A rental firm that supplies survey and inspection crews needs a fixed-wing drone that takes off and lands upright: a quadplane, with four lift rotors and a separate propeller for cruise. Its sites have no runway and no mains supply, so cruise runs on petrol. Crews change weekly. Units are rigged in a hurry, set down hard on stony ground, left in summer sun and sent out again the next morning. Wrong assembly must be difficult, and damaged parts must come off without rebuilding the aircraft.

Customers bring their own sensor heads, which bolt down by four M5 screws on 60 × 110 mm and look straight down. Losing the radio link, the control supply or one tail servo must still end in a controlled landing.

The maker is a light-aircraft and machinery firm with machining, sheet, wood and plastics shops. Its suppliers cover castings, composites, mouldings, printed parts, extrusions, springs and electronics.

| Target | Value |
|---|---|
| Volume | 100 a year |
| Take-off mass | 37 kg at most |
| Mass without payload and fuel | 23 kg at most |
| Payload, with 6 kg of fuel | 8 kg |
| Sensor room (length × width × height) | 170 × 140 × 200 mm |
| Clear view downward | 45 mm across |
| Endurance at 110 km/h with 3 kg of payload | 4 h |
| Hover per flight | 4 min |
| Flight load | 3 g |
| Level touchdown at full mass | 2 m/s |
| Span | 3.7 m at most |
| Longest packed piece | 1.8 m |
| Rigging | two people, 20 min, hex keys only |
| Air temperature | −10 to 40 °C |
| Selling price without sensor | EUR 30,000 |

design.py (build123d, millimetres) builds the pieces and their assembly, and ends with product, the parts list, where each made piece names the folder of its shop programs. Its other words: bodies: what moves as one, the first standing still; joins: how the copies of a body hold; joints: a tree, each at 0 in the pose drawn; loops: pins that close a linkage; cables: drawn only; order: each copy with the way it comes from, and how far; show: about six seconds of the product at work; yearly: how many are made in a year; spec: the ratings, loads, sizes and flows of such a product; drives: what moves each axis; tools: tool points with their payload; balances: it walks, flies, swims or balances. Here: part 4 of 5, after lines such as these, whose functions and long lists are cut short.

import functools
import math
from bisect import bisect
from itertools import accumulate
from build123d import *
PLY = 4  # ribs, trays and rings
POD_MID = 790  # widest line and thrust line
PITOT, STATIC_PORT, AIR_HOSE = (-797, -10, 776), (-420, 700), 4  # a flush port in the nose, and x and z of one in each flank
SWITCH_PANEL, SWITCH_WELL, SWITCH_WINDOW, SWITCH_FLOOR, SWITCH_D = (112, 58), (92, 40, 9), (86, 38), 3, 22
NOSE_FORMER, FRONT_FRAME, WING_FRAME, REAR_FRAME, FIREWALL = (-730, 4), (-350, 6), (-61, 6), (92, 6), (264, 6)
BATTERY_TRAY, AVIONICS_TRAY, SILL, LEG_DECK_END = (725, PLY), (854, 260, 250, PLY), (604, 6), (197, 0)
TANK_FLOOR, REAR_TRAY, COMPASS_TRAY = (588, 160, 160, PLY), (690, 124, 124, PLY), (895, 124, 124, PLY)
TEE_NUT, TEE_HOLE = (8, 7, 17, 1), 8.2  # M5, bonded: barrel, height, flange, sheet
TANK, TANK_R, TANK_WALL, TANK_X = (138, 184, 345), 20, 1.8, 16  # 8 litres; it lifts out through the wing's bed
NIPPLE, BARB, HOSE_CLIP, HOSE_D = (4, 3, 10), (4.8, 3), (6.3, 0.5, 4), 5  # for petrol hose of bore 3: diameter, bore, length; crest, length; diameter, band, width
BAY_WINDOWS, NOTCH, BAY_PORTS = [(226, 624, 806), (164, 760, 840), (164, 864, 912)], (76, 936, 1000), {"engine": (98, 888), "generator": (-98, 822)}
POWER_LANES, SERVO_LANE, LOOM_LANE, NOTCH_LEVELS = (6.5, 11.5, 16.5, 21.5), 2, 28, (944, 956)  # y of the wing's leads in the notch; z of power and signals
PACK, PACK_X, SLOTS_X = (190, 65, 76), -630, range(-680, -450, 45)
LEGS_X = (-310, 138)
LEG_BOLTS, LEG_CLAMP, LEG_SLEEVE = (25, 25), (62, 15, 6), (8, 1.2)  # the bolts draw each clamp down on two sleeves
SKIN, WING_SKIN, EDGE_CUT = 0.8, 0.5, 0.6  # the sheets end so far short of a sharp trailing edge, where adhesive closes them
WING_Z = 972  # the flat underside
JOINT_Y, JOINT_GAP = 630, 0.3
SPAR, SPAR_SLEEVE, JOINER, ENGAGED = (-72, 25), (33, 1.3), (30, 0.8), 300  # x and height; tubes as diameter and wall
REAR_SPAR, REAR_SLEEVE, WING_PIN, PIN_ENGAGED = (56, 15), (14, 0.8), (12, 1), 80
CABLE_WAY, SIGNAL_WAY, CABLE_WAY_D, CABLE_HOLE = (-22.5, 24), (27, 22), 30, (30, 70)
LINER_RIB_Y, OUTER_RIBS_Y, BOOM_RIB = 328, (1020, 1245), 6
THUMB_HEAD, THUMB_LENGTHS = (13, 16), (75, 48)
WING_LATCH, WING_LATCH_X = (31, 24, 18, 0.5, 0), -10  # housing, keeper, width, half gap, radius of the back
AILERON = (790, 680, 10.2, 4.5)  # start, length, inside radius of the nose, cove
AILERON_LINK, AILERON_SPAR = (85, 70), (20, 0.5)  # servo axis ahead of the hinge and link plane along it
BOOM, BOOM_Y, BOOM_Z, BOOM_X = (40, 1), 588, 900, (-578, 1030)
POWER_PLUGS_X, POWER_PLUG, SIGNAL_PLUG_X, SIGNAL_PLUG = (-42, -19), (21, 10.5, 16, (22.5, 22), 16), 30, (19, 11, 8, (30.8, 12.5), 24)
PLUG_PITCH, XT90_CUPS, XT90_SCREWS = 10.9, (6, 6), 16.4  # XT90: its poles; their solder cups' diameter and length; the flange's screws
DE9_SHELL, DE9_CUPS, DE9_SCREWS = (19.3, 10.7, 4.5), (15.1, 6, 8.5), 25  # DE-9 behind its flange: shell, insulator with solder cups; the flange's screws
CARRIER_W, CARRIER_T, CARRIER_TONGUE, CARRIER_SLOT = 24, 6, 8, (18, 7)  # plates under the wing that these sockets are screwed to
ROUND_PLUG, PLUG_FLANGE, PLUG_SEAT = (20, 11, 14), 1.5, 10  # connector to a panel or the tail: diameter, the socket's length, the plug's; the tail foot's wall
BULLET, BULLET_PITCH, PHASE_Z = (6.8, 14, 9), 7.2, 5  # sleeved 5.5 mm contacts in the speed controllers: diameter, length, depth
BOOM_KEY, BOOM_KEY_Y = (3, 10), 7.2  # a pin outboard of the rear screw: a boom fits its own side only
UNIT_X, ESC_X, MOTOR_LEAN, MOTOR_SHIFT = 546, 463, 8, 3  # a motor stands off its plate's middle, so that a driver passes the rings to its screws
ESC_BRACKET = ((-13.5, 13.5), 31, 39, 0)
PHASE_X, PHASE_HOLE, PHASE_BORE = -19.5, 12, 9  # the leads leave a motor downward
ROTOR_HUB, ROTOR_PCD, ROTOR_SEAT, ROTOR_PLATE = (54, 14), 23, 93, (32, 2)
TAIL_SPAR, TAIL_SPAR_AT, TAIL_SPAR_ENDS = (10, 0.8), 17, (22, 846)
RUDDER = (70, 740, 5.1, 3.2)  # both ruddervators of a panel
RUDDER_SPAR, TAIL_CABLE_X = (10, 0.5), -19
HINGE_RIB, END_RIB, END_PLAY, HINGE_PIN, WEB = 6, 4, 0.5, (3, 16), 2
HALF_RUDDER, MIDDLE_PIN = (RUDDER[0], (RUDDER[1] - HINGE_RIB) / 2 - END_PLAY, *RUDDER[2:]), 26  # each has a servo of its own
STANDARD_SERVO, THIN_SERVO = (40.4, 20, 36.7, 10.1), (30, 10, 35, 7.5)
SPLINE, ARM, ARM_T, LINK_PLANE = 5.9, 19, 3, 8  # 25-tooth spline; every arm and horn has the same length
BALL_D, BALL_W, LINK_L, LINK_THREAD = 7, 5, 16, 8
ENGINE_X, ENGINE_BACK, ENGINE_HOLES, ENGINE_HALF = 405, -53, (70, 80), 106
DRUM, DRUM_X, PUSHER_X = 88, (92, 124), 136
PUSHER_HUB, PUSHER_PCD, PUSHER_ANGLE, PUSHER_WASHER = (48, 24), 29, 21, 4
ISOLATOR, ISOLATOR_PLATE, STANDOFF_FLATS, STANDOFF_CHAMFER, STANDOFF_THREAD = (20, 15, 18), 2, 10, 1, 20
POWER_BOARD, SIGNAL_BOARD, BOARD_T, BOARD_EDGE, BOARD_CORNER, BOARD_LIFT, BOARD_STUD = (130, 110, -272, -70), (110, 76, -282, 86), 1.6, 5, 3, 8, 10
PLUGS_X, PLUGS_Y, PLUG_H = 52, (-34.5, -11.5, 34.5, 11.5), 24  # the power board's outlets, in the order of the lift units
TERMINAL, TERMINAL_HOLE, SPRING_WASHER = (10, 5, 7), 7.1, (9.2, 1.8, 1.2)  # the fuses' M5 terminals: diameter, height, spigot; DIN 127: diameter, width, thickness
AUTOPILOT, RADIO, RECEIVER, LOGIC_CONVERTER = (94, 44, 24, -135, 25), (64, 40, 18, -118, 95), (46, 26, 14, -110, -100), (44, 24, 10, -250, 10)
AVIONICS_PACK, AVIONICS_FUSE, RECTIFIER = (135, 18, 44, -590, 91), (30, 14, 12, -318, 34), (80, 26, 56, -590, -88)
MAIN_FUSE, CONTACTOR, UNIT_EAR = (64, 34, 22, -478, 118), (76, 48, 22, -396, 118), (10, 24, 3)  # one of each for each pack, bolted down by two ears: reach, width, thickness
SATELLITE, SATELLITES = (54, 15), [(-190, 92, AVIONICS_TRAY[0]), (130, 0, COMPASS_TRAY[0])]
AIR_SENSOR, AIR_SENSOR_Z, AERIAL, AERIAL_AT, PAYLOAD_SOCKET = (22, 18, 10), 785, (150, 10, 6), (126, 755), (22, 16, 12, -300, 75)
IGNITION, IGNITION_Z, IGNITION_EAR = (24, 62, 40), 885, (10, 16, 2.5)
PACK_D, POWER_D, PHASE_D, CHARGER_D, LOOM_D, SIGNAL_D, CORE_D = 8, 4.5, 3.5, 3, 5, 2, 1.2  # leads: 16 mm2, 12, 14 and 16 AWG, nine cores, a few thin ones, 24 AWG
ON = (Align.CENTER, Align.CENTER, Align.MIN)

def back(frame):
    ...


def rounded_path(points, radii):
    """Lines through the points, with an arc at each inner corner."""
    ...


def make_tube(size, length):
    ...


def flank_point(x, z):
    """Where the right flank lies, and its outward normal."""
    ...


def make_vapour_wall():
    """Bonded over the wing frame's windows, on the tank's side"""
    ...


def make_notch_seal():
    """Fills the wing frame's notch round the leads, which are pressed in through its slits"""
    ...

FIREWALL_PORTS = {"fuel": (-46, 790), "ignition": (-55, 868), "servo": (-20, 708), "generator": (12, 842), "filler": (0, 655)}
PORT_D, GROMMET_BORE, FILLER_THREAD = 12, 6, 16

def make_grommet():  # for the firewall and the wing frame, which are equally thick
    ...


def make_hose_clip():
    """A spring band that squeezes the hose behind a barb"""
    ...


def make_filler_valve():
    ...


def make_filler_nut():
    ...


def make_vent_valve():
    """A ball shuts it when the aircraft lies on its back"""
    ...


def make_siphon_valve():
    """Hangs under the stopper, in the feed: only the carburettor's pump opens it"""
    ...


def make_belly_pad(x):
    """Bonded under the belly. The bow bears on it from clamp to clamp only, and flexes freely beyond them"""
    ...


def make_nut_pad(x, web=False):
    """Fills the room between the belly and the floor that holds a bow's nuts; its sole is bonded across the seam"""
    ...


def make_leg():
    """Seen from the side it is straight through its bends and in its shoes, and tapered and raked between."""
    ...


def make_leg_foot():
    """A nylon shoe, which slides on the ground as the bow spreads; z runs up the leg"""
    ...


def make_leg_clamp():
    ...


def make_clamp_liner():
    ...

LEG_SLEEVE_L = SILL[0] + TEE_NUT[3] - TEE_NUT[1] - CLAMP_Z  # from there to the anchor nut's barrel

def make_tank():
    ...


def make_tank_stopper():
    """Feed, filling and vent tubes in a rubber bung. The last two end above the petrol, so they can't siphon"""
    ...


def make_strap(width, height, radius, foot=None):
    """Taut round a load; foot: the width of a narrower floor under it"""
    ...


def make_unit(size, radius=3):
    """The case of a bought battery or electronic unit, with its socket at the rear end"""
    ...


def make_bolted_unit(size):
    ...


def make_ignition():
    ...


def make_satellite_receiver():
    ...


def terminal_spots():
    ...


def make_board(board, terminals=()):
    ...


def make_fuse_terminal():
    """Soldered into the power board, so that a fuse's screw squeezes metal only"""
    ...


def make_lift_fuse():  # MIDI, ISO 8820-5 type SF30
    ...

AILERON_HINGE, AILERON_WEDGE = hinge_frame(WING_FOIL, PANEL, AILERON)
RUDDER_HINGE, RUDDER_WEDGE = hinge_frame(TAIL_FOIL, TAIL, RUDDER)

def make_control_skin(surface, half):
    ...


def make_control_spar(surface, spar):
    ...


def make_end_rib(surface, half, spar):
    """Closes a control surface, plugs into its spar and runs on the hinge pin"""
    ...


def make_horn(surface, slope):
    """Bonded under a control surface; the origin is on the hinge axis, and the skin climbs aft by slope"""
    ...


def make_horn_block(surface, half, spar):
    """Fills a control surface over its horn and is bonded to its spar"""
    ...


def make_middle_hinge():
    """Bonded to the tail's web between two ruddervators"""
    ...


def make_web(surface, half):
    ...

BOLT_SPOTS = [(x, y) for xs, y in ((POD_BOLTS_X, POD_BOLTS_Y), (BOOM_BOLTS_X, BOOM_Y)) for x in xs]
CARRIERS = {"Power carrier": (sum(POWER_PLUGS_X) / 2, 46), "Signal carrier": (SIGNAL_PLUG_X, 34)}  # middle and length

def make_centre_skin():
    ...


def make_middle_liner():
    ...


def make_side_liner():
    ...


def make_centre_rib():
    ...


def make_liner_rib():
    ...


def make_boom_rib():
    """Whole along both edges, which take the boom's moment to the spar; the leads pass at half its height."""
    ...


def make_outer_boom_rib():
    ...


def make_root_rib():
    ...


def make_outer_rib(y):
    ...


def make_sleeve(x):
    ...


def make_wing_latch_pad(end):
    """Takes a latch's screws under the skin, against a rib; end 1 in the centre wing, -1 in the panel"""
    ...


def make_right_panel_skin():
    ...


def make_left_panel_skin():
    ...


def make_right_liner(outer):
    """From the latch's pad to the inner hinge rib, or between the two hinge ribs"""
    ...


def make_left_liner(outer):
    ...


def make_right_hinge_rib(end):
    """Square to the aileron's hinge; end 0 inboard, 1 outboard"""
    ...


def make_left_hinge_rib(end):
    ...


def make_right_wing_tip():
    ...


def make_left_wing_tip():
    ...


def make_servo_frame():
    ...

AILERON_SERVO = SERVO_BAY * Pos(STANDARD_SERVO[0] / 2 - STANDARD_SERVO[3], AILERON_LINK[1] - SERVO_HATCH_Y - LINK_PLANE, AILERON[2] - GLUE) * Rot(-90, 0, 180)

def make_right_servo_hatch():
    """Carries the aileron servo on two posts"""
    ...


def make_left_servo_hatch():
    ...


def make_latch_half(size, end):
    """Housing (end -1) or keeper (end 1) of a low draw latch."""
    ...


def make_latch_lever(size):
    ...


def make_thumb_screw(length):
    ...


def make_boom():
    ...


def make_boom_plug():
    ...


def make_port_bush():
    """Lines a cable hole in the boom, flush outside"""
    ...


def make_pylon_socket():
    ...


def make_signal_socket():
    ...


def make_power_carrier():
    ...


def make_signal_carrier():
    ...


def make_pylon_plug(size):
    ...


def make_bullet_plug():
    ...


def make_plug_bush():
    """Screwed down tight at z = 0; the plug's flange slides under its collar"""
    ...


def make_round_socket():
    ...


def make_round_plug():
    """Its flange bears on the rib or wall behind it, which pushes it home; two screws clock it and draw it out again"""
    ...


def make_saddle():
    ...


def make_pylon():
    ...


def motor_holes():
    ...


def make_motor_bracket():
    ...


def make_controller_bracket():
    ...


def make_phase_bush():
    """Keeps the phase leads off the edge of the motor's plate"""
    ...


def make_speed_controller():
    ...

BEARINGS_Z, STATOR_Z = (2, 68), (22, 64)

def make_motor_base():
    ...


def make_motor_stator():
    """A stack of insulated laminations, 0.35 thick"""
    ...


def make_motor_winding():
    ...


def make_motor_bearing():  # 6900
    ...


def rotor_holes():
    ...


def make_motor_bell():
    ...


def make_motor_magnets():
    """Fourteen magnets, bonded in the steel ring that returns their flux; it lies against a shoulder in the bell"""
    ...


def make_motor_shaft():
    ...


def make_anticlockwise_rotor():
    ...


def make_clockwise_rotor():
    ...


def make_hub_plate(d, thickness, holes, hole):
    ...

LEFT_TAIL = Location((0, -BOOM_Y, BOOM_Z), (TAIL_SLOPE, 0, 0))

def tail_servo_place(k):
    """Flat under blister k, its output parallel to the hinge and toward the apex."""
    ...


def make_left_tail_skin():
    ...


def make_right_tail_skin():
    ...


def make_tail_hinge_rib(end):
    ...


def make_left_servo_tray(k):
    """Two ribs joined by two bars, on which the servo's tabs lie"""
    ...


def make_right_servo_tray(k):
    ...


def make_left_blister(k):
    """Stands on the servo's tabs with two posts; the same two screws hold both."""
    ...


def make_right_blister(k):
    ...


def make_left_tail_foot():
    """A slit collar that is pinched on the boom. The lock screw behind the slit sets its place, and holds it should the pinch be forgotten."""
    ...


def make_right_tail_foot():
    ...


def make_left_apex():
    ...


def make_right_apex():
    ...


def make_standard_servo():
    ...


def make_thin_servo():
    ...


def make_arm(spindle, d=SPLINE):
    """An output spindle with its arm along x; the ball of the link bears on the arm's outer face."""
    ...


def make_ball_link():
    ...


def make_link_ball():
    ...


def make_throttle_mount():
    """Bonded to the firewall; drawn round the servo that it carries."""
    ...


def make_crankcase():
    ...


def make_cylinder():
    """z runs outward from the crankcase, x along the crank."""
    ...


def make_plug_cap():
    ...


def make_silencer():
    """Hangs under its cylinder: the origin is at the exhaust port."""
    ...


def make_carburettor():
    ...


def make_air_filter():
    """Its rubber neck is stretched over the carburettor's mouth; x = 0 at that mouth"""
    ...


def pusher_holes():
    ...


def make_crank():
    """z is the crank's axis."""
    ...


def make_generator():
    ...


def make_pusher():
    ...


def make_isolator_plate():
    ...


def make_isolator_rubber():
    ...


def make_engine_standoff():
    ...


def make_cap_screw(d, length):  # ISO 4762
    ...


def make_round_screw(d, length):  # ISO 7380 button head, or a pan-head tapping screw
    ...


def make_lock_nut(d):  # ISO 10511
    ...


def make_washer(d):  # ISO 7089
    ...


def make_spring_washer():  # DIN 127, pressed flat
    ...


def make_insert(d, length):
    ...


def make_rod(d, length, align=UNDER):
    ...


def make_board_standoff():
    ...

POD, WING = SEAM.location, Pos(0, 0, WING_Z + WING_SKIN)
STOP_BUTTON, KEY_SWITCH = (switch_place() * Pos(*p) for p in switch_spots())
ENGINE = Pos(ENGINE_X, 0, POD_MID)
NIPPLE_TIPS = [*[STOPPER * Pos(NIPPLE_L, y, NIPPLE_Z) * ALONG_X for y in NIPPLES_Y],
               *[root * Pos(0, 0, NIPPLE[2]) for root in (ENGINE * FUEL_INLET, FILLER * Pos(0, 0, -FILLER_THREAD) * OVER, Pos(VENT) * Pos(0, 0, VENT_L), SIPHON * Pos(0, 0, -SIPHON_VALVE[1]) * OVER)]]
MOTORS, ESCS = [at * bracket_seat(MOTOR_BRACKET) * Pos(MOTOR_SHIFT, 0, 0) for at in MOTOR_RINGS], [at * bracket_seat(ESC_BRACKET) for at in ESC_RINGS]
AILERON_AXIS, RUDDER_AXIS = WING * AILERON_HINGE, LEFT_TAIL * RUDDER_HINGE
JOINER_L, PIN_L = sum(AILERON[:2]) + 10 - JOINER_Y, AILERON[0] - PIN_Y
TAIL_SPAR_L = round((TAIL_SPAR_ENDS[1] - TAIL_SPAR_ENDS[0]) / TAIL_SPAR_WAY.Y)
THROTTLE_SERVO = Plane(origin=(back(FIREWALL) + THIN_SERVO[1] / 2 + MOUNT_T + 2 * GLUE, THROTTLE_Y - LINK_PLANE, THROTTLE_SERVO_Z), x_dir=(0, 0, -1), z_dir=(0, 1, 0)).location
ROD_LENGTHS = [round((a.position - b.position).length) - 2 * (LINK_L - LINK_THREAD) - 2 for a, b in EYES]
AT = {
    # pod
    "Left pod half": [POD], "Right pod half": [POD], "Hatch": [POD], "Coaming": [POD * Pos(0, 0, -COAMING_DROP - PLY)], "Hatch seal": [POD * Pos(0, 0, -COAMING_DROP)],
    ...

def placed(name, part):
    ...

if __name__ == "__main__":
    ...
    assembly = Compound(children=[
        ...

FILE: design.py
        *placed("Front belly pad", make_belly_pad(LEGS_X[0])),  # Front belly pad
        *placed("Front nut pad", make_nut_pad(LEGS_X[0])),  # Front nut pad
        *placed("Rear belly pad", make_belly_pad(LEGS_X[1])),  # Rear belly pad
        *placed("Rear nut pad", make_nut_pad(LEGS_X[1], web=True)),  # Rear nut pad
        *placed("Leg", make_leg()),  # Leg
        *placed("Leg foot", make_leg_foot()),  # Leg foot
        *placed("Leg clamp", make_leg_clamp()),  # Leg clamp
        *placed("Clamp liner", make_clamp_liner()),  # Clamp liner
        *placed("Leg sleeve", make_tube(LEG_SLEEVE, LEG_SLEEVE_L)),  # Leg sleeve
        *placed("Leg bolt", make_cap_screw(5, 80)),  # Leg bolt
        *placed("Tank", make_tank()),  # Tank
        *placed("Tank stopper", make_tank_stopper()),  # Tank stopper
        *placed("Tank strap", make_strap(TANK[1], TANK[2] + PLY, TANK_R, TANK_FLOOR[1])),  # Tank strap
        *placed("Vent valve", make_vent_valve()),  # Vent valve
        *placed("Anti-siphon valve", make_siphon_valve()),  # Anti-siphon valve
        *placed("Hose clip", make_hose_clip()),  # Hose clip
        *placed("Vapour wall", make_vapour_wall()),  # Vapour wall
        *placed("Notch seal", make_notch_seal()),  # Notch seal
        *placed("Bay grommet", make_grommet()),  # Bay grommet
        *placed("Lift pack", make_unit(PACK)),  # Lift pack
        *placed("Pack strap", make_strap(2 * PACK[1], PACK[2] + PLY, 1)),  # Pack strap
        *placed("Avionics strap", make_strap(AVIONICS_PACK[1], AVIONICS_PACK[2] + PLY, 1)),  # Avionics strap
        *placed("Avionics pack", make_unit(AVIONICS_PACK)),  # Avionics pack
        *placed("Rectifier", make_unit(RECTIFIER)),  # Rectifier
        *placed("Autopilot", make_unit(AUTOPILOT)),  # Autopilot
        *placed("Telemetry radio", make_unit(RADIO)),  # Telemetry radio
        *placed("Receiver", make_unit(RECEIVER)),  # Receiver
        *placed("Air-data sensor", make_unit(AIR_SENSOR)),  # Air-data sensor
        *placed("Satellite receiver", make_satellite_receiver()),  # Satellite receiver
        *placed("Main fuse", make_bolted_unit(MAIN_FUSE)),  # Main fuse
        *placed("Contactor", make_bolted_unit(CONTACTOR)),  # Contactor
        *placed("Unit screw", make_round_screw(4, 16)),  # Unit screw
        *placed("Unit washer", make_washer(4)),  # Unit washer
        *placed("Unit nut", make_lock_nut(4)),  # Unit nut
        *placed("Logic converter", make_unit(LOGIC_CONVERTER)),  # Logic converter
        *placed("Aerial", make_unit(AERIAL)),  # Aerial
        *placed("Payload socket", make_unit(PAYLOAD_SOCKET)),  # Payload socket
        *placed("Avionics fuse", make_unit(AVIONICS_FUSE)),  # Avionics fuse
        *placed("Power board", make_board(POWER_BOARD, terminal_spots())),  # Power board
        *placed("Fuse terminal", make_fuse_terminal()),  # Fuse terminal
        *placed("Lift fuse", make_lift_fuse()),  # Lift fuse
        *placed("Fuse washer", make_spring_washer()),  # Fuse washer
        *placed("Fuse screw", make_round_screw(5, 8)),  # Fuse screw
        *placed("Signal board", make_board(SIGNAL_BOARD)),  # Signal board
        *placed("Board standoff", make_board_standoff()),  # Board standoff
        *placed("Standoff nut", make_lock_nut(3)),  # Standoff nut
        *placed("Board screw", make_round_screw(3, 6)),  # Board screw
        *placed("Isolator plate", make_isolator_plate()),  # Isolator plate
        *placed("Isolator rubber", make_isolator_rubber()),  # Isolator rubber
        *placed("Isolator washer", make_washer(6)),  # Isolator washer
        *placed("Isolator nut", make_lock_nut(6)),  # Isolator nut
        *placed("Engine standoff", make_engine_standoff()),  # Engine standoff
        *placed("Engine screw", make_cap_screw(6, 20)),  # Engine screw
        *placed("Crankcase", make_crankcase()),  # Crankcase
        *placed("Carburettor", make_carburettor()),  # Carburettor
        *placed("Cylinder", make_cylinder()),  # Cylinder
        *placed("Plug cap", make_plug_cap()),  # Plug cap
        *placed("Silencer", make_silencer()),  # Silencer
        *placed("Crank", make_crank()),  # Crank
        *placed("Generator", make_generator()),  # Generator
        *placed("Throttle arm", make_arm(20, 4)),  # Throttle arm
        *placed("Pusher", make_pusher()),  # Pusher
        *placed("Pusher washer", make_hub_plate(PUSHER_HUB[0] - 4, PUSHER_WASHER, pusher_holes(), 5.2)),  # Pusher washer
        *placed("Pusher screw", make_cap_screw(5, 35)),  # Pusher screw
        *placed("Ignition", make_ignition()),  # Ignition
        *placed("Ignition screw", make_round_screw(2.9, 9.5)),  # Ignition screw
        *placed("Air filter", make_air_filter()),  # Air filter
        *placed("Throttle mount", make_throttle_mount()),  # Throttle mount
        *placed("Grommet", make_grommet()),  # Grommet
        *placed("Filler valve", make_filler_valve()),  # Filler valve
        *placed("Filler nut", make_filler_nut()),  # Filler nut
        *placed("Centre skin", make_centre_skin()),  # Centre skin
        *placed("Spar sleeve", make_tube(SPAR_SLEEVE, 2 * JOINT_Y)),  # Spar sleeve
        *placed("Rear sleeve", make_tube(REAR_SLEEVE, 2 * JOINT_Y)),  # Rear sleeve
        *placed("Centre rib", make_centre_rib()),  # Centre rib
        *placed("Boom rib", make_boom_rib()),  # Boom rib
        *placed("Outer boom rib", make_outer_boom_rib()),  # Outer boom rib
        *placed("Liner rib", make_liner_rib()),  # Liner rib
        *placed("Middle liner", make_middle_liner()),  # Middle liner
        *placed("Side liner", make_side_liner()),  # Side liner
        *placed("Crush sleeve A", make_sleeve(BOLT_SPOTS[0][0])),  # Crush sleeve A
        *placed("Crush sleeve B", make_sleeve(BOLT_SPOTS[1][0])),  # Crush sleeve B
        *placed("Crush sleeve C", make_sleeve(BOLT_SPOTS[2][0])),  # Crush sleeve C
        *placed("Crush sleeve D", make_sleeve(BOLT_SPOTS[3][0])),  # Crush sleeve D
        *placed("Long thumb screw", make_thumb_screw(THUMB_LENGTHS[0])),  # Long thumb screw
        *placed("Short thumb screw", make_thumb_screw(THUMB_LENGTHS[1])),  # Short thumb screw
        *placed("Keeper pad", make_wing_latch_pad(1)),  # Keeper pad
        *placed("Latch pad", make_wing_latch_pad(-1)),  # Latch pad
        *placed("Wing latch", make_latch_half(WING_LATCH, -1)),  # Wing latch
        *placed("Wing latch lever", make_latch_lever(WING_LATCH)),  # Wing latch lever
        *placed("Wing keeper", make_latch_half(WING_LATCH, 1)),  # Wing keeper
        *placed("Wing latch screw", make_round_screw(2.9, 9.5)),  # Wing latch screw
        *placed("Wing keeper screw", make_round_screw(2.9, 9.5)),  # Wing keeper screw
        *placed("Left panel skin", make_left_panel_skin()),  # Left panel skin
        *placed("Right panel skin", make_right_panel_skin()),  # Right panel skin
        *placed("Left root liner", make_left_liner(False)),  # Left root liner
        *placed("Right root liner", make_right_liner(False)),  # Right root liner
        *placed("Left outer liner", make_left_liner(True)),  # Left outer liner
        *placed("Right outer liner", make_right_liner(True)),  # Right outer liner
        *placed("Left wing tip", make_left_wing_tip()),  # Left wing tip
        *placed("Right wing tip", make_right_wing_tip()),  # Right wing tip
        *placed("Left inner hinge rib", make_left_hinge_rib(0)),  # Left inner hinge rib
        *placed("Right inner hinge rib", make_right_hinge_rib(0)),  # Right inner hinge rib
        *placed("Left outer hinge rib", make_left_hinge_rib(1)),  # Left outer hinge rib
        *placed("Right outer hinge rib", make_right_hinge_rib(1)),  # Right outer hinge rib
        *placed("Left servo hatch", make_left_servo_hatch()),  # Left servo hatch
        *placed("Right servo hatch", make_right_servo_hatch()),  # Right servo hatch
        *placed("Root rib", make_root_rib()),  # Root rib
        *placed("Panel rib A", make_outer_rib(OUTER_RIBS_Y[0])),  # Panel rib A
        *placed("Panel rib B", make_outer_rib(OUTER_RIBS_Y[1])),  # Panel rib B
        *placed("Joiner", make_tube(JOINER, JOINER_L)),  # Joiner
        *placed("Wing pin", make_tube(WING_PIN, PIN_L)),  # Wing pin
        *placed("Servo frame", make_servo_frame()),  # Servo frame
        *placed("Servo hatch screw", make_round_screw(2.9, 9.5)),  # Servo hatch screw
        *placed("Aileron servo", make_standard_servo()),  # Aileron servo
        *placed("Aileron servo screw", make_round_screw(2.9, 9.5)),  # Aileron servo screw
        *placed("Aileron skin", make_control_skin(AILERON, AILERON_WEDGE)),  # Aileron skin
        *placed("Aileron rib", make_end_rib(AILERON, AILERON_WEDGE, AILERON_SPAR)),  # Aileron rib
        *placed("Aileron spar", make_control_spar(AILERON, AILERON_SPAR)),  # Aileron spar
        *placed("Aileron web", make_web(AILERON, AILERON_WEDGE)),  # Aileron web
        *placed("Aileron pin", make_rod(*HINGE_PIN, ON)),  # Aileron pin
        *placed("Aileron pin screw", make_round_screw(3.5, 6.5)),  # Aileron pin screw
        *placed("Aileron horn", make_horn(AILERON, 0)),  # Aileron horn
        *placed("Aileron block", make_horn_block(AILERON, AILERON_WEDGE, AILERON_SPAR)),  # Aileron block
        *placed("Boom", make_boom()),  # Boom
        *placed("Pylon", make_pylon()),  # Pylon
        *placed("Boom plug", make_boom_plug()),  # Boom plug
        *placed("Saddle", make_saddle()),  # Saddle
        *placed("Boom key", make_rod(*BOOM_KEY, ON)),  # Boom key
        *placed("Port bush", make_port_bush()),  # Port bush
        *placed("Power carrier", make_power_carrier()),  # Power carrier
        *placed("Signal carrier", make_signal_carrier()),  # Signal carrier
        *placed("Pylon socket", make_pylon_socket()),  # Pylon socket
        *placed("Pylon socket screw", make_round_screw(2.2, 6.5)),  # Pylon socket screw
        *placed("Pylon plug", make_pylon_plug(POWER_PLUG)),  # Pylon plug
        *placed("Signal socket", make_signal_socket()),  # Signal socket
        *placed("Signal socket screw", make_round_screw(2.9, 9.5)),  # Signal socket screw
        *placed("Signal plug", make_pylon_plug(SIGNAL_PLUG)),  # Signal plug
        *placed("Round socket", make_round_socket()),  # Round socket
        *placed("Round plug", make_round_plug()),  # Round plug
        *placed("Plug bush", make_plug_bush()),  # Plug bush
        *placed("Plug screw", make_round_screw(2.2, 9.5)),  # Plug screw
        *placed("Bullet plug", make_bullet_plug()),  # Bullet plug
        *placed("Phase bush", make_phase_bush()),  # Phase bush
        *placed("Bracket lock screw", make_round_screw(4, 6)),  # Bracket lock screw
        *placed("Motor bracket", make_motor_bracket()),  # Motor bracket
        *placed("Controller bracket", make_controller_bracket()),  # Controller bracket
        *placed("Speed controller", make_speed_controller()),  # Speed controller
        *placed("Motor pinch screw", make_cap_screw(4, 16)),  # Motor pinch screw
        *placed("Controller pinch screw", make_cap_screw(4, 16)),  # Controller pinch screw
        *placed("Motor screw", make_cap_screw(4, 12)),  # Motor screw
        *placed("Controller screw", make_cap_screw(3, 10)),  # Controller screw
        *placed("Motor base", make_motor_base()),  # Motor base
        *placed("Motor stator", make_motor_stator()),  # Motor stator
        *placed("Motor winding", make_motor_winding()),  # Motor winding
        *placed("Motor bearing", make_motor_bearing()),  # Motor bearing
        *placed("Motor bell", make_motor_bell()),  # Motor bell
        *placed("Motor magnets", make_motor_magnets()),  # Motor magnets
        *placed("Motor shaft", make_motor_shaft()),  # Motor shaft
        *placed("Anticlockwise rotor", make_anticlockwise_rotor()),  # Anticlockwise rotor
        *placed("Clockwise rotor", make_clockwise_rotor()),  # Clockwise rotor
        *placed("Hub plate", make_hub_plate(*ROTOR_PLATE, rotor_holes(), 3.2)),  # Hub plate
        *placed("Rotor screw", make_cap_screw(3, 25)),  # Rotor screw
        *placed("Left tail skin", make_left_tail_skin()),  # Left tail skin
        *placed("Right tail skin", make_right_tail_skin()),  # Right tail skin
        *placed("Left tail foot", make_left_tail_foot()),  # Left tail foot
        *placed("Right tail foot", make_right_tail_foot()),  # Right tail foot
        *placed("Left lower servo tray", make_left_servo_tray(0)),  # Left lower servo tray
        *placed("Right lower servo tray", make_right_servo_tray(0)),  # Right lower servo tray
        *placed("Left upper servo tray", make_left_servo_tray(1)),  # Left upper servo tray
        *placed("Right upper servo tray", make_right_servo_tray(1)),  # Right upper servo tray
        *placed("Left lower blister", make_left_blister(0)),  # Left lower blister
        *placed("Right lower blister", make_right_blister(0)),  # Right lower blister
        *placed("Left upper blister", make_left_blister(1)),  # Left upper blister
        *placed("Right upper blister", make_right_blister(1)),  # Right upper blister
        *placed("Lower tail rib", make_tail_hinge_rib(0)),  # Lower tail rib
        *placed("Upper tail rib", make_tail_hinge_rib(1)),  # Upper tail rib
        *placed("Tail spar", make_tube(TAIL_SPAR, TAIL_SPAR_L)),  # Tail spar
        *placed("Left apex", make_left_apex()),  # Left apex
        *placed("Right apex", make_right_apex()),  # Right apex
        *placed("Apex insert", make_insert(3, 4)),  # Apex insert
        *placed("Apex screw", make_round_screw(3, 6)),  # Apex screw
        *placed("Foot insert", make_insert(4, 8)),  # Foot insert
        *placed("Foot screw", make_round_screw(4, 12)),  # Foot screw
        *placed("Foot pinch screw", make_cap_screw(4, 25)),  # Foot pinch screw
        *placed("Foot washer", make_washer(4)),  # Foot washer
        *placed("Foot nut", make_lock_nut(4)),  # Foot nut
        *placed("Ruddervator skin", make_control_skin(HALF_RUDDER, RUDDER_WEDGE)),  # Ruddervator skin
        *placed("Ruddervator rib", make_end_rib(RUDDER, RUDDER_WEDGE, RUDDER_SPAR)),  # Ruddervator rib
        *placed("Ruddervator spar", make_control_spar(HALF_RUDDER, RUDDER_SPAR)),  # Ruddervator spar
        *placed("Tail web", make_web(RUDDER, RUDDER_WEDGE)),  # Tail web
        *placed("Ruddervator pin", make_rod(*HINGE_PIN, ON)),  # Ruddervator pin
        *placed("Ruddervator pin screw", make_round_screw(3.5, 6.5)),  # Ruddervator pin screw
        *placed("Ruddervator horn", make_horn(RUDDER, RUDDER_WEDGE)),  # Ruddervator horn
        *placed("Ruddervator block", make_horn_block(RUDDER, RUDDER_WEDGE, RUDDER_SPAR)),  # Ruddervator block
        *placed("Middle hinge", make_middle_hinge()),  # Middle hinge
        *placed("Middle pin", make_rod(HINGE_PIN[0], MIDDLE_PIN, ON)),  # Middle pin
        *placed("Thin servo", make_thin_servo()),  # Thin servo
        *placed("Thin servo screw", make_round_screw(2.2, 6.5)),  # Thin servo screw
        *placed("Blister screw", make_round_screw(2.2, 9.5)),  # Blister screw
        *placed("Aileron servo arm", make_arm(5.5)),  # Aileron servo arm
        *placed("Thin servo arm", make_arm(5.5)),  # Thin servo arm
        *placed("Ball link", make_ball_link()),  # Ball link
        *placed("Link ball", make_link_ball()),  # Link ball
        *placed("Aileron pushrod", make_rod(3, ROD_LENGTHS[0])),  # Aileron pushrod
        *placed("Lower pushrod", make_rod(3, ROD_LENGTHS[2])),  # Lower pushrod
        *placed("Upper pushrod", make_rod(3, ROD_LENGTHS[3])),  # Upper pushrod
        *placed("Throttle pushrod", make_rod(3, ROD_LENGTHS[6])),  # Throttle pushrod
        *placed("Arm screw", make_round_screw(3, 8)),  # Arm screw
        *placed("Horn screw", make_round_screw(3, 14)),  # Horn screw
        *placed("Horn nut", make_lock_nut(3)),  # Horn nut
    ])

# ---------------------------------------------------------------- cables and hoses


def cable(d, colour, *corners):
    """A lead through these corners, bent at a little over three diameters."""
    runs = [e for e in rounded_path(corners, [3.1 * d] * len(corners)) if e.geom_type == GeomType.LINE]
    through = [["frame", [round(v, 2) for v in run @ t], [round(v, 4) for v in run % t]] for run in runs for t in (0, 1)]
    return {"d": d, "finish": f"{colour} rubber", "through": through}


def cores(colours, d, *corners):
    """A lead of several cores side by side."""
    steps = [0.72 * d * (k - (len(colours) - 1) / 2) for k in range(len(colours))]
    return [cable(d, colour, *[Vector(p) + Vector(step, step, step) for p in corners]) for colour, step in zip(colours, steps)]


def servo_lead(*corners):
    return cores(("black", "red", "orange"), CORE_D, *corners)


def spot(place, x, y, z):
    return (place * Pos(x, y, z)).position


def on_side(side, points):
    return [Vector(p.X, side * abs(p.Y), p.Z) for p in map(Vector, points)]


DECK, FLOOR = AVIONICS_TRAY[0], BATTERY_TRAY[0]
BOARD_TOP = DECK + BOARD_LIFT + BOARD_T
WAY = Vector(CABLE_WAY[0], 0, WING_Z + WING_SKIN + CABLE_WAY[1])
INLET_X, INLETS_Y, INLET_PITCH, INLET_H = -45, (-24, 24), 20, 30  # the power board's inlets, one for each pack
TAP_INLET, CONVERTER_OUTLET = (20, 47), (-24, 47)  # its plugs for the packs' taps and for the converter
HEADERS = {"left wing": (-32, -28), "right wing": (-5, -28), "engine": (17, -28), "payload": (35, -28), "pack": (-38, 28), "charger": (-25, 28), "autopilot": (1, 28), "stop": (32, 28),
           "radio": (48, 19), "left contactor": (46, 6), "right contactor": (45, -4), "converter": (47, -16)}  # the signal board's plugs
HEADER_H = 9
LANE = 2.4  # half the pitch of the lift leads in the wing


def header(name, x=0.0):
    return Vector(SIGNAL_BOARD[2] + HEADERS[name][0] + x, SIGNAL_BOARD[3] + HEADERS[name][1], BOARD_TOP + HEADER_H)


def on_power_board(x, y, height):
    return Vector(POWER_BOARD[2] + x, POWER_BOARD[3] + y, BOARD_TOP + height)


def into_wing(start, side, y, height, across, up):
    """From a board through the wing frame's notch and up into the cable way, in a lane of its own."""
    return [start, Vector(start.X, start.Y, height), Vector(WING_FRAME[0] - 45, side * y, height), Vector(WAY.X + across, side * y, height), WAY + Vector(across, side * y, up)]


def into_boom(side, x, lane, level, plug, spread=0.0):
    """Down from a plug; leads that leave it wider apart close up for the boom's hole."""
    top = WING_Z - CARRIER_T - plug[2] - plug[4]
    closing = [(x + spread, top - 2), (x, top - 11)] if spread else []
    return [Vector(u, side * (BOOM_Y + lane), z) for u, z in ((x + spread, top), *closing, (x, BOOM_Z + level))]


def lift_leads(k):
    side, end = (-1, 1)[k % 2], (-1, 1)[k // 2]
    bullets = [at * Pos(0, 0, BULLET[1] - BULLET[2]) for at in AT["Bullet plug"][5 * k:5 * k + 5]]
    leads = []
    for pole, colour, bullet in zip((-1, 1), ("red", "black"), bullets):
        start, x, tip = on_power_board(PLUGS_X, PLUGS_Y[k] + pole * PLUG_PITCH / 2, PLUG_H), POWER_PLUGS_X[k // 2], bullet.position
        cup, lane = x + pole * PLUG_PITCH / 2, POWER_LANES[k // 2 * 2 + (pole > 0)]
        wing = [WAY + Vector(end * LANE, side * (LINER_RIB_Y + 40), pole * LANE),
                *[Vector(cup, side * y, z) for y, z in ((BOOM_Y - 50, WAY.Z), (BOOM_Y, WAY.Z), (BOOM_Y, WING_Z - CARRIER_T + XT90_CUPS[1]))]]
        boom = into_boom(side, x + pole * 3.5, 0, 3.5 * pole * end - 6, POWER_PLUG, pole * (PLUG_PITCH / 2 - 3.5))
        leads += [cable(POWER_D, colour, *into_wing(start, side, lane, NOTCH_LEVELS[0], end * LANE, pole * LANE), *wing), cable(POWER_D, colour, *boom, Vector(tip.X, tip.Y, BOOM_Z - 6), tip)]
    pulses = [Vector(x, side * (BOOM_Y + 7), BOOM_Z + 11) for x in (SIGNAL_PLUG_X + end * 30, end * (ESC_X - 40))]
    leads += cores(("black", "white"), CORE_D, *into_boom(side, SIGNAL_PLUG_X + end * 4, 0, 11, SIGNAL_PLUG), *pulses, *[Vector(end * (ESC_X - 5), side * BOOM_Y, BOOM_Z + z) for z in (11, ESC_BRACKET[1])])
    for (x, y, low), bullet in zip(((1, -1.8, -16.5), (-2.1, 0, -20), (1, 1.8, -16.5)), bullets[2:]):  # in a bundle through the motor's plate, then along the bracket's slot
        leads.append(cable(PHASE_D, "black", *[spot(MOTORS[k], PHASE_X + x, y, z) for z in (STATOR_Z[0] - 5, low)], spot(bullet, 0, 0, 12), bullet.position))
    return leads

def servo_leads(side):
    plug, servo, joint = "left wing" if side < 0 else "right wing", WING * AILERON_SERVO, JOINT_Y - PLY
    panel = [WAY + Vector(0, joint + ROUND_PLUG[2], 4), WAY + Vector(0, AILERON[0] - 60, 5), WAY + Vector(2, AILERON[0] + 4, -9), *[spot(servo, 24, 0, -STANDARD_SERVO[2] - y) for y in (6, 0)]]
    up = SIGNAL_WAY[1] - CABLE_WAY[1]
    loom = [Vector(x, side * y, z) for x, y, z in ((SIGNAL_WAY[0], LOOM_LANE, WAY.Z + up), (SIGNAL_PLUG_X, BOOM_Y, WAY.Z + up), (SIGNAL_PLUG_X, BOOM_Y, WING_Z - CARRIER_T + DE9_CUPS[2]))]
    leads = [*servo_lead(*into_wing(header(plug, -5), side, SERVO_LANE, NOTCH_LEVELS[1], 0, 5.5), WAY + Vector(0, side * (joint - ROUND_PLUG[1]), 5.5)), *servo_lead(*on_side(side, panel)),
             cable(LOOM_D, "grey", *into_wing(header(plug, 3), side, LOOM_LANE, NOTCH_LEVELS[1], 6, up), *loom)]
    for k, hand in enumerate((-1, 1)):
        level = (RUDDER_HINGE.inverse() * tail_servo_place(k)).position + Vector(THIN_SERVO[0] - THIN_SERVO[3], 6 - THIN_SERVO[2], 0)
        lane = 3.5 * hand
        tail = [spot(LEFT_TAIL, x, 0, -1.1 * hand) for x in (BOOM_X[1] + ROUND_PLUG[2], BOOM_X[1] + ROUND_PLUG[2] + 9)]
        tail += [spot(RUDDER_AXIS, *p) for p in ((TAIL_CABLE_X, -25, -1.1 * hand), (TAIL_CABLE_X, level.Y, 1.1), (level.X, level.Y, 1.1))]
        leads += [*servo_lead(*into_boom(side, SIGNAL_PLUG_X, lane, 5, SIGNAL_PLUG), *[Vector(ESC_X + x, side * (BOOM_Y + 2.5 * lane), BOOM_Z + 5) for x in (-60, 60)],
                              Vector(BOOM_X[1] - ROUND_PLUG[1], side * (BOOM_Y + lane), BOOM_Z)), *servo_lead(*on_side(side, tail))]
    return leads


def top_of(size, x=0.0, y=0.0, floor=DECK):
    return Vector(size[3] + x, size[4] + y, floor + size[2])


def arch(start, end, height, *between):
    """Up from one terminal, level through these places and down onto another."""
    return [start, *[Vector(x, y, height) for x, y in ((start.X, start.Y), *between, (end.X, end.Y))], end]


def pack_leads(k):
    """Plus through fuse and contactor, minus beside it; the fuse's sensor, its tap, and the contactor's input."""
    side, rear, middle = 2 * k - 1, PACK_X + PACK[0] / 2 - 3, FLOOR + PACK[2] / 2
    ground, live = (on_power_board(INLET_X, INLETS_Y[k] + pole * side * INLET_PITCH / 2, INLET_H) for pole in (-1, 1))
    fuse, switched = on_side(side, [top_of(MAIN_FUSE, -22, 0, FLOOR), top_of(CONTACTOR, 24, 0, FLOOR)])
    plus = [(rear, PACK[1] / 2 + 8, middle + 8), (fuse.X, PACK[1] / 2 + 8, middle + 8), fuse + Vector(0, 0, 29), fuse]
    minus = [(x, y, middle - 8) for x, y in ((rear, PACK[1] / 2 - 8), (fuse.X, PACK[1] / 2 - 8), (switched.X - 60, 82), (switched.X, 82))]
    link = [(size[3] + way * size[0] / 2, size[4], FLOOR + 11) for size, way in ((MAIN_FUSE, 1), (CONTACTOR, -1))]
    height = live.Z + 30
    return [cable(PACK_D, "red", *on_side(side, plus)), cable(PACK_D, "red", *on_side(side, link)), cable(PACK_D, "red", *arch(switched, live, height)),
            cable(PACK_D, "black", *on_side(side, minus), *arch(on_side(side, minus)[-1], ground, height + 10)[1:]),
            cable(SIGNAL_D, "grey", *arch(fuse + Vector(40, -side * 10, 0), top_of(AUTOPILOT, -38, 8 * side), 902 + 3 * k, (FRONT_FRAME[0] - 10, side * 100))),
            cable(1.6, "red", *arch(fuse + Vector(30, -side * 10, 0), on_power_board(TAP_INLET[0] + 6 * side, TAP_INLET[1], HEADER_H), 906 + 2 * k, (FRONT_FRAME[0] - 30, side * 60), (FRONT_FRAME[0] + 20, side * 10))),
            cable(SIGNAL_D, "grey", *arch(switched - Vector(45, 12 * side, 0), header(("left contactor", "right contactor")[k]), 895 + 3 * k, (FRONT_FRAME[0] - 10, side * 103)))]


def pod_leads():
    sensor, slot, under = AT["Air-data sensor"][0], FRONT_FRAME[0] - 17, STATIC_PORT[1]
    behind = FRONT_FRAME[0] - 10
    leads = [*pack_leads(0), *pack_leads(1),
             cable(2.4, "black", *arch(top_of(AVIONICS_PACK, 55, 3, FLOOR), header("pack", -2.5), 912)),
             cable(2.4, "red", *arch(top_of(AVIONICS_PACK, 55, -3, FLOOR), top_of(AVIONICS_FUSE, -8), 890, (behind, 66))), cable(2.4, "red", *arch(top_of(AVIONICS_FUSE, 8), header("pack", 2.5), 909)),
             *cores(("black", "red"), CHARGER_D, *arch(top_of(RECTIFIER, 25, 0, FLOOR), header("charger"), 914, (behind, RECTIFIER[4] - 12), (behind + 24, 0))),
             *cores(("black", "red"), 1.6, *arch(on_power_board(*CONVERTER_OUTLET, HEADER_H), top_of(LOGIC_CONVERTER, -14), 890)),
             *cores(("black", "red"), 1.6, *arch(top_of(LOGIC_CONVERTER, 14), top_of(AUTOPILOT, -42, -16), 888)), *cores(("black", "red"), 1.6, *arch(header("radio"), top_of(RADIO, -24, 14), 893)),
             *cores(("black", "red"), 1.6, *arch(top_of(LOGIC_CONVERTER, 14, 7), header("converter"), 886)),
             cable(LOOM_D, "grey", *arch(header("autopilot"), top_of(AUTOPILOT, -25, 14), 916)),
             cable(SIGNAL_D, "grey", *arch(top_of(RADIO, 0, -12), top_of(AUTOPILOT, 20, 14), 890)), cable(SIGNAL_D, "grey", *arch(top_of(RECEIVER), top_of(AUTOPILOT, 25, -14), 890)),
             cable(SIGNAL_D, "black", *arch(Vector(SATELLITES[0]) + Vector(0, -15, SATELLITE[1]), top_of(AUTOPILOT, -10, 14), 893)),
             cable(2.5, "black", *arch(top_of(RADIO, 24, 12), spot(AT["Aerial"][0], AERIAL[0] / 2, -1.5, AERIAL[2] / 2) + Vector(0, 3, 0), 893)),
             cable(3, "grey", *arch(header("payload"), Vector(PAYLOAD_SOCKET[3], 8, DECK - 40), 896), top_of(PAYLOAD_SOCKET, 0, 0, SILL[0] + 60), top_of(PAYLOAD_SOCKET, 0, 0, SILL[0])),
             cable(4, "grey", *[spot(STOP_BUTTON, 0, 10, -z) for z in (47, 66)], *arch(Vector(slot, 12, under - 8), header("stop"), 920)),
             cable(3, "grey", *[spot(at, 0, -10, -z) for at, z in ((STOP_BUTTON, 47), (STOP_BUTTON, 60), (KEY_SWITCH, 60), (KEY_SWITCH, 47))]),
             cable(SIGNAL_D, "grey", spot(sensor, AIR_SENSOR[0] / 2 - 3, 0, 5), spot(sensor, AIR_SENSOR_Z - under + 6, 0, 5), *arch(Vector(slot, -8, under - 6), top_of(AUTOPILOT, -25, -14), 899)),
             cable(AIR_HOSE, "white", PITOT, Vector(PITOT) + Vector(20, 0, 0), *[spot(sensor, -3, 0, AIR_SENSOR[2] + z) for z in (12, 0)])]
    for side in (-1, 1):
        nipple = spot(sensor, AIR_SENSOR[0] / 2, -side * 6.5, 5)
        leads.append(cable(AIR_HOSE, "white", *on_side(side, [flank_point(*STATIC_PORT)[0], (STATIC_PORT[0], nipple.Y, under), (nipple.X, nipple.Y, under), nipple])))
    return leads


def engine_leads():
    fire, bay = FIREWALL[0] - 40, REAR_FRAME[0] + 98
    ports = {name: Vector(back(FIREWALL), y, z) for name, (y, z) in FIREWALL_PORTS.items()}

    def aft(start, lane):
        """From the avionics tray through the wing frame's grommet and along the tank's right side."""
        y, z = BAY_PORTS["engine"][0] - 0.7 * lane, BAY_PORTS["engine"][1] + 0.7 * lane
        return [start, Vector(start.X, start.Y, 905 + 2.5 * lane), *[Vector(WING_FRAME[0] + x, y, z) for x in (-40, 30)], Vector(REAR_FRAME[0] + 55, y, 846 + 2.5 * lane)]

    box = Vector(back(FIREWALL) + IGNITION[0] / 2, 0, IGNITION_Z)
    servo, puck = spot(THROTTLE_SERVO, 12, 0, -THIN_SERVO[2]), Vector(SATELLITES[1]) + Vector(SATELLITE[0] / 2, 0, 5)
    rectifier, dynamo, spark = top_of(RECTIFIER, -10, 0, FLOOR), ports["generator"], ports["ignition"]
    leads = [*servo_lead(*aft(header("engine", -3), 0), (fire + 15, 20, 760), ports["servo"] - Vector(30, 0, 0), (servo.X, ports["servo"].Y, ports["servo"].Z), (servo.X, servo.Y - 8, servo.Z), servo),
             *cores(("black", "red"), 1.6, *aft(header("engine", 3), 1.5), (fire + 15, 0, spark.Z), spark - Vector(24, 0, 0), (box.X, spark.Y, spark.Z), (box.X, -IGNITION[1] / 2, spark.Z + 2)),
             cable(SIGNAL_D, "black", *aft(top_of(AUTOPILOT, 5, 14), -1.7), puck + Vector(16, 30, -35), puck + Vector(16, 0, 0), puck),
             cable(4, "black", rectifier, (rectifier.X, rectifier.Y, BAY_PORTS["generator"][1]), *[(x, *BAY_PORTS["generator"]) for x in (FRONT_FRAME[0] - 60, REAR_FRAME[0] + 45)], (fire + 10, dynamo.Y, dynamo.Z),
                   (ENGINE_X - 30, dynamo.Y, dynamo.Z), spot(ENGINE, 70, 6, 42), spot(ENGINE, 70, 6, 21)),
             cable(SIGNAL_D, "black", box + Vector(IGNITION[0] / 2 - 3, 0, 0), box + Vector(30, 0, 0), spot(ENGINE, -35, 0, 52), spot(ENGINE, 60, 0, 42), spot(ENGINE, 60, 0, 23))]
    *nipples, feed, filler, vent, pickup = [spot(tip, 0, 0, 1 - NIPPLE[2]) for tip in NIPPLE_TIPS]  # each hose is pushed on past its clip
    for nipple, ends in zip(nipples, ([(fire, ports["fuel"].Y, POD_MID), (feed.X, ports["fuel"].Y, POD_MID), feed], [filler - Vector(39, 0, 0), filler], [vent + Vector(0, 0, 99), vent])):
        leads.append(cable(HOSE_D, "yellow", nipple, (bay, nipple.Y, nipple.Z), *ends))
    leads.append(cable(HOSE_D, "yellow", pickup, (pickup.X, pickup.Y, TANK_FLOOR[0] + TANK_WALL + 4)))  # in the tank, down to the clunk
    for side, cap in zip((-1, 1), AT["Plug cap"]):
        end = spot(cap, -20, 0, 13.5)
        start = box + Vector(IGNITION[0] / 2 - 3, side * 10, 0)
        leads.append(cable(5, "grey", start, start + Vector(24, 0, 0), (end.X - 45, side * 75, POD_MID + 35), end - Vector(25, 0, 0), end))
    return leads


# ---------------------------------------------------------------- pieces, joins and order of assembly

GREY, ALU, HARD_ALU, SIDES = "#d4d4d4 paint", "aluminium 6061-T6", "aluminium 7075-T6", ("Left", "Right")


def pairs_of(*names):
    return [f"{side} {name}" for name in names for side in SIDES]


def made(material, finish, *names, **more):
    return {name: {"folder": name.lower().replace(" ", "_"), "material": material, "finish": finish, **more} for name in names}


def bought(what, *names, **more):
    return {name: {"bought": what, **more} for name in names}


def unit(what, *parts):
    """A unit sold as one: name, material, finish, grams and threads of each part."""
    return {name: {"bought": what, "material": material, "finish": finish, "grams": grams, **({"threads": threads[0]} if threads else {})} for name, material, finish, grams, *threads in parts}


def thread(d, start, end, male=False):
    return {"male": male, "d": d, "pitch": {3: 0.5, 4: 0.7, 5: 0.8, 6: 1, 12: 1, 22: 1.5}[d], "from": list(start), "to": list(end)}


def tapped(d, spots, start, end):
    return [thread(d, (*p, start), (*p, end)) for p in spots]


ARM_THREAD = tapped(3, [(ARM, 0)], LINK_PLANE - BALL_W / 2, LINK_PLANE - BALL_W / 2 - ARM_T)
SWITCH_THREAD, SWITCH_NUT = thread(SWITCH_D, (0, 0, -13), (0, 0, -0.5), True), thread(SWITCH_D, (0, 0, -6), (0, 0, 0))
BLACK = "#1e1e20 paint"
PIECES = {
    **made("ASA", GREY, "Hatch", "Centre skin", "Aileron skin", "Ruddervator skin", *pairs_of("pod half", "panel skin", "tail skin")),
    **made("plywood", "plywood", "Coaming", "Hatch frame", "Nose former", "Front frame", "Wing frame", "Rear frame", "Battery tray", "Avionics tray", "Bay sill", "Leg deck", "Payload tray", "Tank floor",
           "Rear tray", "Compass tray", "Centre rib", "Liner rib", "Boom rib", "Outer boom rib", "Root rib", "Panel rib A", "Panel rib B", "Servo frame", "Aileron web", "Tail web"),
    **made("plywood", GREY, "Firewall"),
    # The laser cuts these, so none has chlorine in it
    **made("foam", "black foam", "Hatch seal", "Notch seal"),  # soft polyethylene sponge: 35 kPa squeeze it by a quarter
    **made("foam", "white foam", "Middle liner", "Side liner", *pairs_of("root liner", "outer liner")),  # rigid closed-cell PET
    **made("PET", "clear", "Vapour wall"), **made("rubber EPDM", "black rubber", "Clamp liner"),
    **made("PA12", GREY, "Front belly pad", "Rear belly pad", "Belly hatch", "Pylon", "Aileron horn", "Ruddervator horn", "Middle hinge",
           *pairs_of("wing tip", "servo hatch", "tail foot", "lower blister", "upper blister", "apex")),
    **made("PA12", "#e8c020 paint", "Switch panel"),
    **made("PA12", "#d4d4d4 plastic", "Hatch tongue", "Front nut pad", "Rear nut pad", "Keeper pad", "Latch pad", "Throttle mount", "Aileron rib", "Ruddervator rib", "Aileron block", "Ruddervator block", "Lower tail rib", "Upper tail rib",
           "Leg foot", *CARRIERS, *pairs_of("pod pad", "hatch pad", "inner hinge rib", "outer hinge rib", "lower servo tray", "upper servo tray")),
    **made("HDPE", "white plastic", "Tank"),
    **made(ALU, GREY, "Saddle"), **made(HARD_ALU, GREY, "Leg"), **made("carbon fibre", GREY, "Boom"), **made(ALU, "#1e1e20 anodised", "Motor bracket", "Controller bracket"),
    **made(ALU, "aluminium", "Wing block", "Leg clamp", "Leg sleeve", "Engine standoff", "Aileron spar", "Ruddervator spar", *[f"Crush sleeve {k}" for k in "ABCD"]),
    # Rolled tube, like the booms: three quarters of the fibres lengthwise, thin cloth on both faces
    **made("carbon fibre", "#2b2b2d plastic", "Spar sleeve", "Rear sleeve", "Joiner", "Wing pin", "Tail spar"),
    **made("FR4", "green", "Power board", "Signal board"),
    **unit("brushless outrunner motor 70 x 88, 120 rpm/V, 44 V 3000 W", ("Motor base", "aluminium", BLACK, 85, tapped(4, motor_holes(), 0, 8)), ("Motor stator", "electrical steel M270-35A", "steel", 225),
           ("Motor winding", "copper", "copper", 125), ("Motor bearing", "steel", "steel", 9), ("Motor bell", "aluminium", BLACK, 110, tapped(3, rotor_holes(), ROTOR_SEAT, ROTOR_SEAT - 11)),
           ("Motor magnets", "steel", "nickel", 85), ("Motor shaft", "steel", "steel", 42)),
    **unit("speed controller for a brushless motor, 14 cells, 80 A", ("Speed controller", "aluminium", BLACK, 110)),
    **unit("gold bullet plug 5.5 mm in its sleeve, 100 A", ("Bullet plug", "brass", "black plastic", 1.8)),
    **unit("carbon rotor 29 x 9.5 inch, anticlockwise", ("Anticlockwise rotor", "carbon fibre", "#2b2b2d plastic", 100)),
    **unit("carbon rotor 29 x 9.5 inch, clockwise", ("Clockwise rotor", "carbon fibre", "#2b2b2d plastic", 100)),
    **unit("rotor hub plate 32 x 2", ("Hub plate", "aluminium", "#3a3a3c paint", 4)),
    **unit("two-stroke petrol motor, opposed twin 70 cc, 5 kW, with silencers and generator", ("Crankcase", "aluminium", "#9a9c9f paint", 850), ("Cylinder", "aluminium", "#55575a paint", 310),
           ("Plug cap", "steel", BLACK, 35), ("Silencer", "aluminium", "#77797c paint", 95), ("Carburettor", "aluminium", "aluminium", 130), ("Throttle arm", "steel", "steel", 6, ARM_THREAD),
           ("Crank", "steel", "steel", 290, tapped(5, pusher_holes(), PUSHER_X, DRUM_X[1])), ("Generator", "steel", BLACK, 350)),
    **unit("laminated beech pusher propeller 26 x 18 inch", ("Pusher", "beech", "beech", 135)), **unit("propeller washer 44 x 4", ("Pusher washer", "aluminium", "aluminium", 15)),
    **unit("electronic ignition for two cylinders, 6 to 8.4 V", ("Ignition", "aluminium", "aluminium", 150)),
    **unit("rubber engine isolator 20 x 15 with two M6 studs", ("Isolator plate", "zinc steel", "zinc steel", 8.6, [thread(6, (0, 0, 0), (0, 0, -ISOLATOR[2]), True)]),
           ("Isolator rubber", "rubber, 55 shore a", "black rubber", 3.9)),
    **unit("standard servo 40 x 20, 7.4 V, 3.2 N m, steel gears", ("Aileron servo", "aluminium", BLACK, 68), ("Aileron servo arm", "aluminium", "aluminium", 4, ARM_THREAD)),
    **unit("thin wing servo 30 x 10, 7.4 V, 1.1 N m, steel gears", ("Thin servo", "aluminium", BLACK, 26), ("Thin servo arm", "aluminium", "aluminium", 3, ARM_THREAD)),
    **unit("ball link M3 with 7 mm ball", ("Ball link", "PA6", "black plastic", 0.6, [thread(3, (LINK_L, 0, 0), (LINK_L - LINK_THREAD, 0, 0))]), ("Link ball", "brass", "brass", 1)),
    **unit("low over-centre draw latch 118 x 22 with keeper", ("Hatch latch", "stainless steel", "#4a4b4d paint", 22), ("Hatch latch lever", "stainless steel", "steel", 20),
           ("Hatch keeper", "stainless steel", "#4a4b4d paint", 14)),
    **unit("low over-centre draw latch 55 x 18 with keeper", ("Wing latch", "stainless steel", "#4a4b4d paint", 9), ("Wing latch lever", "stainless steel", "steel", 8),
           ("Wing keeper", "stainless steel", "#4a4b4d paint", 7)),
    **{k: v for name, length in zip(("Long thumb screw", "Short thumb screw"), THUMB_LENGTHS) for k, v in unit(
        f"thumb screw M6 x {length}, steel with nylon locking patch and red aluminium knob", (name, "steel", "#c0281e paint", round(0.2 * length + 5), [thread(6, (0, 0, 30 - length), (0, 0, -length), True)])).items()},
    **unit("XT90 socket with flange, 2 contacts of 45 A (90 A for a minute)", ("Pylon socket", "PA6", "yellow plastic", 8)),
    **unit("XT90 plug, 2 contacts of 45 A (90 A for a minute)", ("Pylon plug", "PA6", "yellow plastic", 7)),
    **unit("D-sub socket DE-9 with flange, 9 contacts of 5 A", ("Signal socket", "PA6", "black plastic", 5)),
    **unit("D-sub plug DE-9 with latching hood, 9 contacts of 5 A", ("Signal plug", "PA6", "black plastic", 7)),
    **unit("latching panel socket, 8 contacts of 5 A", ("Payload socket", "PA6", "black plastic", 4)),
    **unit("keyed round blind-mate socket with flange, 6 contacts of 5 A", ("Round socket", "PA6", "black plastic", 4.5)),
    **unit("keyed round blind-mate plug with flange and two float bushes, 6 contacts of 5 A", ("Round plug", "PA6", "black plastic", 6), ("Plug bush", "stainless steel", "steel", 0.1)),
    **unit("rubber bush, bore 13, for a hole of 16", ("Port bush", "rubber EPDM", "black rubber", 0.5)), **unit("rubber bush, bore 9, for a hole of 12", ("Phase bush", "rubber EPDM", "black rubber", 0.3)),
    **unit("self-closing petrol filler valve M12 x 1 with nut and barbed nipple, bore 3", ("Filler valve", "aluminium", "aluminium", 7, [thread(12, (0, 0, 0), (0, 0, -FILLER_THREAD), True)]),
           ("Filler nut", "aluminium", "aluminium", 1.5, [thread(12, (0, 0, 0), (0, 0, 4))])),
    **unit("roll-over vent valve for a petrol tank, with barbed nipple, bore 3", ("Vent valve", "aluminium", "aluminium", 9)), **unit("foam air filter 42 x 17 with rubber neck 27", ("Air filter", "rubber NBR", "black foam", 8)),
    **unit("anti-siphon check valve for petrol, opens at 3.5 kPa, bore 3", ("Anti-siphon valve", "aluminium", "aluminium", 3.5)),
    **unit("spring band clip for hose 5 to 6", ("Hose clip", "stainless steel", "steel", 0.4)), **bought("glass disc 60 x 2", "Glass", material="glass", finish="clear", grams=14),
    **unit("sealed latching stop button M22 with a red head of 30, two breaking contacts and one making, 10 A", ("Stop button", "PA6", "red plastic", 23, [SWITCH_THREAD]), ("Stop nut", "PA6", "grey plastic", 4, [SWITCH_NUT]),
           ("Stop contacts", "PA6", "grey plastic", 37)),
    **unit("sealed arming key switch M22, one making and one breaking contact, 10 A", ("Key switch", "zinc alloy", "chrome", 36, [SWITCH_THREAD]), ("Key nut", "PA6", "grey plastic", 2.5, [SWITCH_NUT]),
           ("Key contacts", "PA6", "grey plastic", 28)),
    **unit("bond-on anchor nut M5 x 7 with a barrel of 8 and a round base of 17, steel", ("Tee nut", "mild steel", "zinc steel", 3, [thread(5, (0, 0, TEE_NUT[3] - TEE_NUT[1]), (0, 0, TEE_NUT[3]))])),
    **unit("ribbed rubber plug for tube 40 x 1", ("Boom plug", "rubber EPDM", "black rubber", 12)),
    **unit("petrol tank stopper 25 with three barbed tubes and clunk", ("Tank stopper", "rubber NBR", "black rubber", 30)),
    **bought("rubber grommet, bore 6, for a hole of 12 in a wall of 6", "Grommet", "Bay grommet", material="rubber NBR", finish="black rubber", grams=1.2),
    **bought("hook-and-loop strap 20 x 1100", "Tank strap", "Payload strap", material="fabric", finish="black fabric", grams=14, flexible=True),
    **bought("hook-and-loop strap 20 x 500", "Pack strap", material="fabric", finish="black fabric", grams=7, flexible=True),
    **bought("hook-and-loop strap 20 x 200", "Avionics strap", material="fabric", finish="black fabric", grams=3, flexible=True),
    **unit("lithium polymer pack, 12 cells 44.4 V 8 Ah 25 C, with protection and thermistor", ("Lift pack", "plastic", "#28303c plastic", 1950)),
    **unit("lithium polymer pack, 2 cells 7.4 V 5 Ah, with protection and thermistor", ("Avionics pack", "plastic", "#28303c plastic", 250)),
    **unit("generator rectifier and charger, 8.4 V 12 A", ("Rectifier", "aluminium", BLACK, 120)),
    **unit("autopilot with three damped inertial sensors and two supply inputs, 5 V", ("Autopilot", "aluminium", "#c8641e paint", 75)),
    **unit("telemetry radio 900 MHz, 5 V 1 W", ("Telemetry radio", "aluminium", BLACK, 50)), **unit("radio control receiver 2.4 GHz with built-in aerials, 5 V", ("Receiver", "ABS", "black plastic", 15)),
    **unit("air-data sensor, 5 V", ("Air-data sensor", "ABS", "black plastic", 5)), **unit("satellite receiver with compass, for a moving baseline, 5 V", ("Satellite receiver", "ABS", "black plastic", 48)),
    **unit("bolt-down main fuse 150 A with current sensor and a 2 A fused tap, 60 V", ("Main fuse", "PA6", "black plastic", 70)), **unit("blade fuse 15 A in its holder, 32 V", ("Avionics fuse", "PA6", "black plastic", 7)),
    **unit("bolt-down solid-state contactor 60 V 200 A with pre-charge, control input 3 to 32 V", ("Contactor", "aluminium", BLACK, 95)),
    **unit("MIDI bolt-down fuse 60 A, 58 V", ("Lift fuse", "copper", "nickel", 5.5)), **bought("spring washer DIN 127 M5", "Fuse washer", material="spring steel", finish="zinc steel", grams=0.4),
    **unit("solder-in screw terminal M5, 100 A, tinned brass", ("Fuse terminal", "brass", "nickel", 3.1, [thread(5, (0, 0, TERMINAL[1]), (0, 0, -BOARD_T))])),
    **unit("step-down converter 60 V to 5.3 V 3 A", ("Logic converter", "aluminium", BLACK, 20)), **unit("flat dipole aerial 900 MHz", ("Aerial", "ABS", "black plastic", 9)),
    **unit("brass board spacer M3 x 8 with a 10 mm stud",
           ("Board standoff", "brass", "brass", 2, [thread(3, (0, 0, 0), (0, 0, -BOARD_STUD), True), thread(3, (0, 0, BOARD_LIFT), (0, 0, BOARD_LIFT - 6))])),
    **bought("TAPPING 2.9x13", "Hatch latch screw", "Hatch keeper screw"), **bought("TAPPING 2.9x9.5", "Wing latch screw", "Wing keeper screw", "Aileron servo screw", "Servo hatch screw", "Ignition screw"),
    **bought("TAPPING 2.9x9.5", "Signal socket screw"), **bought("TAPPING 2.2x6.5", "Thin servo screw", "Pylon socket screw"), **bought("TAPPING 2.2x9.5", "Blister screw", "Plug screw"),
    # Machine screws that have no lock nut go in with threadlocker, which is not listed as a join
    **bought("ISO4762 M5x80", "Leg bolt", finish="zinc steel"), **bought("ISO4762 M5x16", "Payload screw", finish="zinc steel"),
    **bought("ISO4762 M6x20", "Engine screw", finish="zinc steel"), **bought("ISO4762 M5x35", "Pusher screw", finish="zinc steel"), **bought("ISO4762 M4x20", "Block screw"),
    **bought("ISO4762 M4x16", "Motor pinch screw", "Controller pinch screw", finish="blackened steel"), **bought("ISO4762 M4x12", "Motor screw", finish="blackened steel"),
    **bought("ISO4762 M3x25", "Rotor screw", finish="blackened steel"), **bought("ISO4762 M3x10", "Controller screw", finish="blackened steel"),
    **bought("ISO7380 M4x12", "Foot screw"), **bought("ISO7380 M4x6", "Bracket lock screw", finish="blackened steel"), **bought("ISO7380 M3x14", "Horn screw"), **bought("ISO7380 M3x8", "Arm screw"), **bought("ISO7380 M3x6", "Board screw", "Apex screw"),
    **bought("ISO4762 M4x25", "Foot pinch screw"), **bought("ISO7380 M4x16", "Unit screw"), **bought("ISO7380 M5x8", "Fuse screw", finish="zinc steel"),
    **bought("ISO7040 M6", "Isolator nut"), **bought("ISO10511 M4", "Foot nut", "Unit nut"), **bought("ISO10511 M3", "Horn nut", "Standoff nut"),
    **bought("ISO7089 M6", "Isolator washer"), **bought("ISO7089 M4", "Block washer", "Foot washer", "Unit washer"), **bought("INSERT M4x8", "Foot insert"), **bought("INSERT M3x4", "Apex insert"),
    # The hinge pins are plain and go in dry; each is shut in at both ends
    **bought(f"ISO2338 {HINGE_PIN[0]}x{HINGE_PIN[1]}", "Aileron pin", "Ruddervator pin"), **bought(f"ISO2338 {HINGE_PIN[0]}x{MIDDLE_PIN}", "Middle pin"),
    **bought("TAPPING 3.5x6.5", "Aileron pin screw", "Ruddervator pin screw"),
    **bought(f"ISO2338 {BOOM_KEY[0]}x{BOOM_KEY[1]}", "Boom key"),
    **{f"{name} pushrod": {"bought": f"ROD M3x{ROD_LENGTHS[k]}"} for name, k in (("Aileron", 0), ("Lower", 2), ("Upper", 3), ("Throttle", 6))},
}


def every(*names):
    return [f"{name}-{k + 1}" for name in names for k in range(len(AT[name]))]


def share(k, count, *names):
    """The copies that belong to the k-th of so many like groups; with two, a name in lower case takes its side's word."""
    copies = []
    for name in names:
        each = every(name) if name in AT else []
        copies += each[k * len(each) // count:(k + 1) * len(each) // count] if each else every(f"{SIDES[k]} {name}")
    return copies


def joined(how, copies, *others):
    return [[a, b, how] for a in copies for b in others]
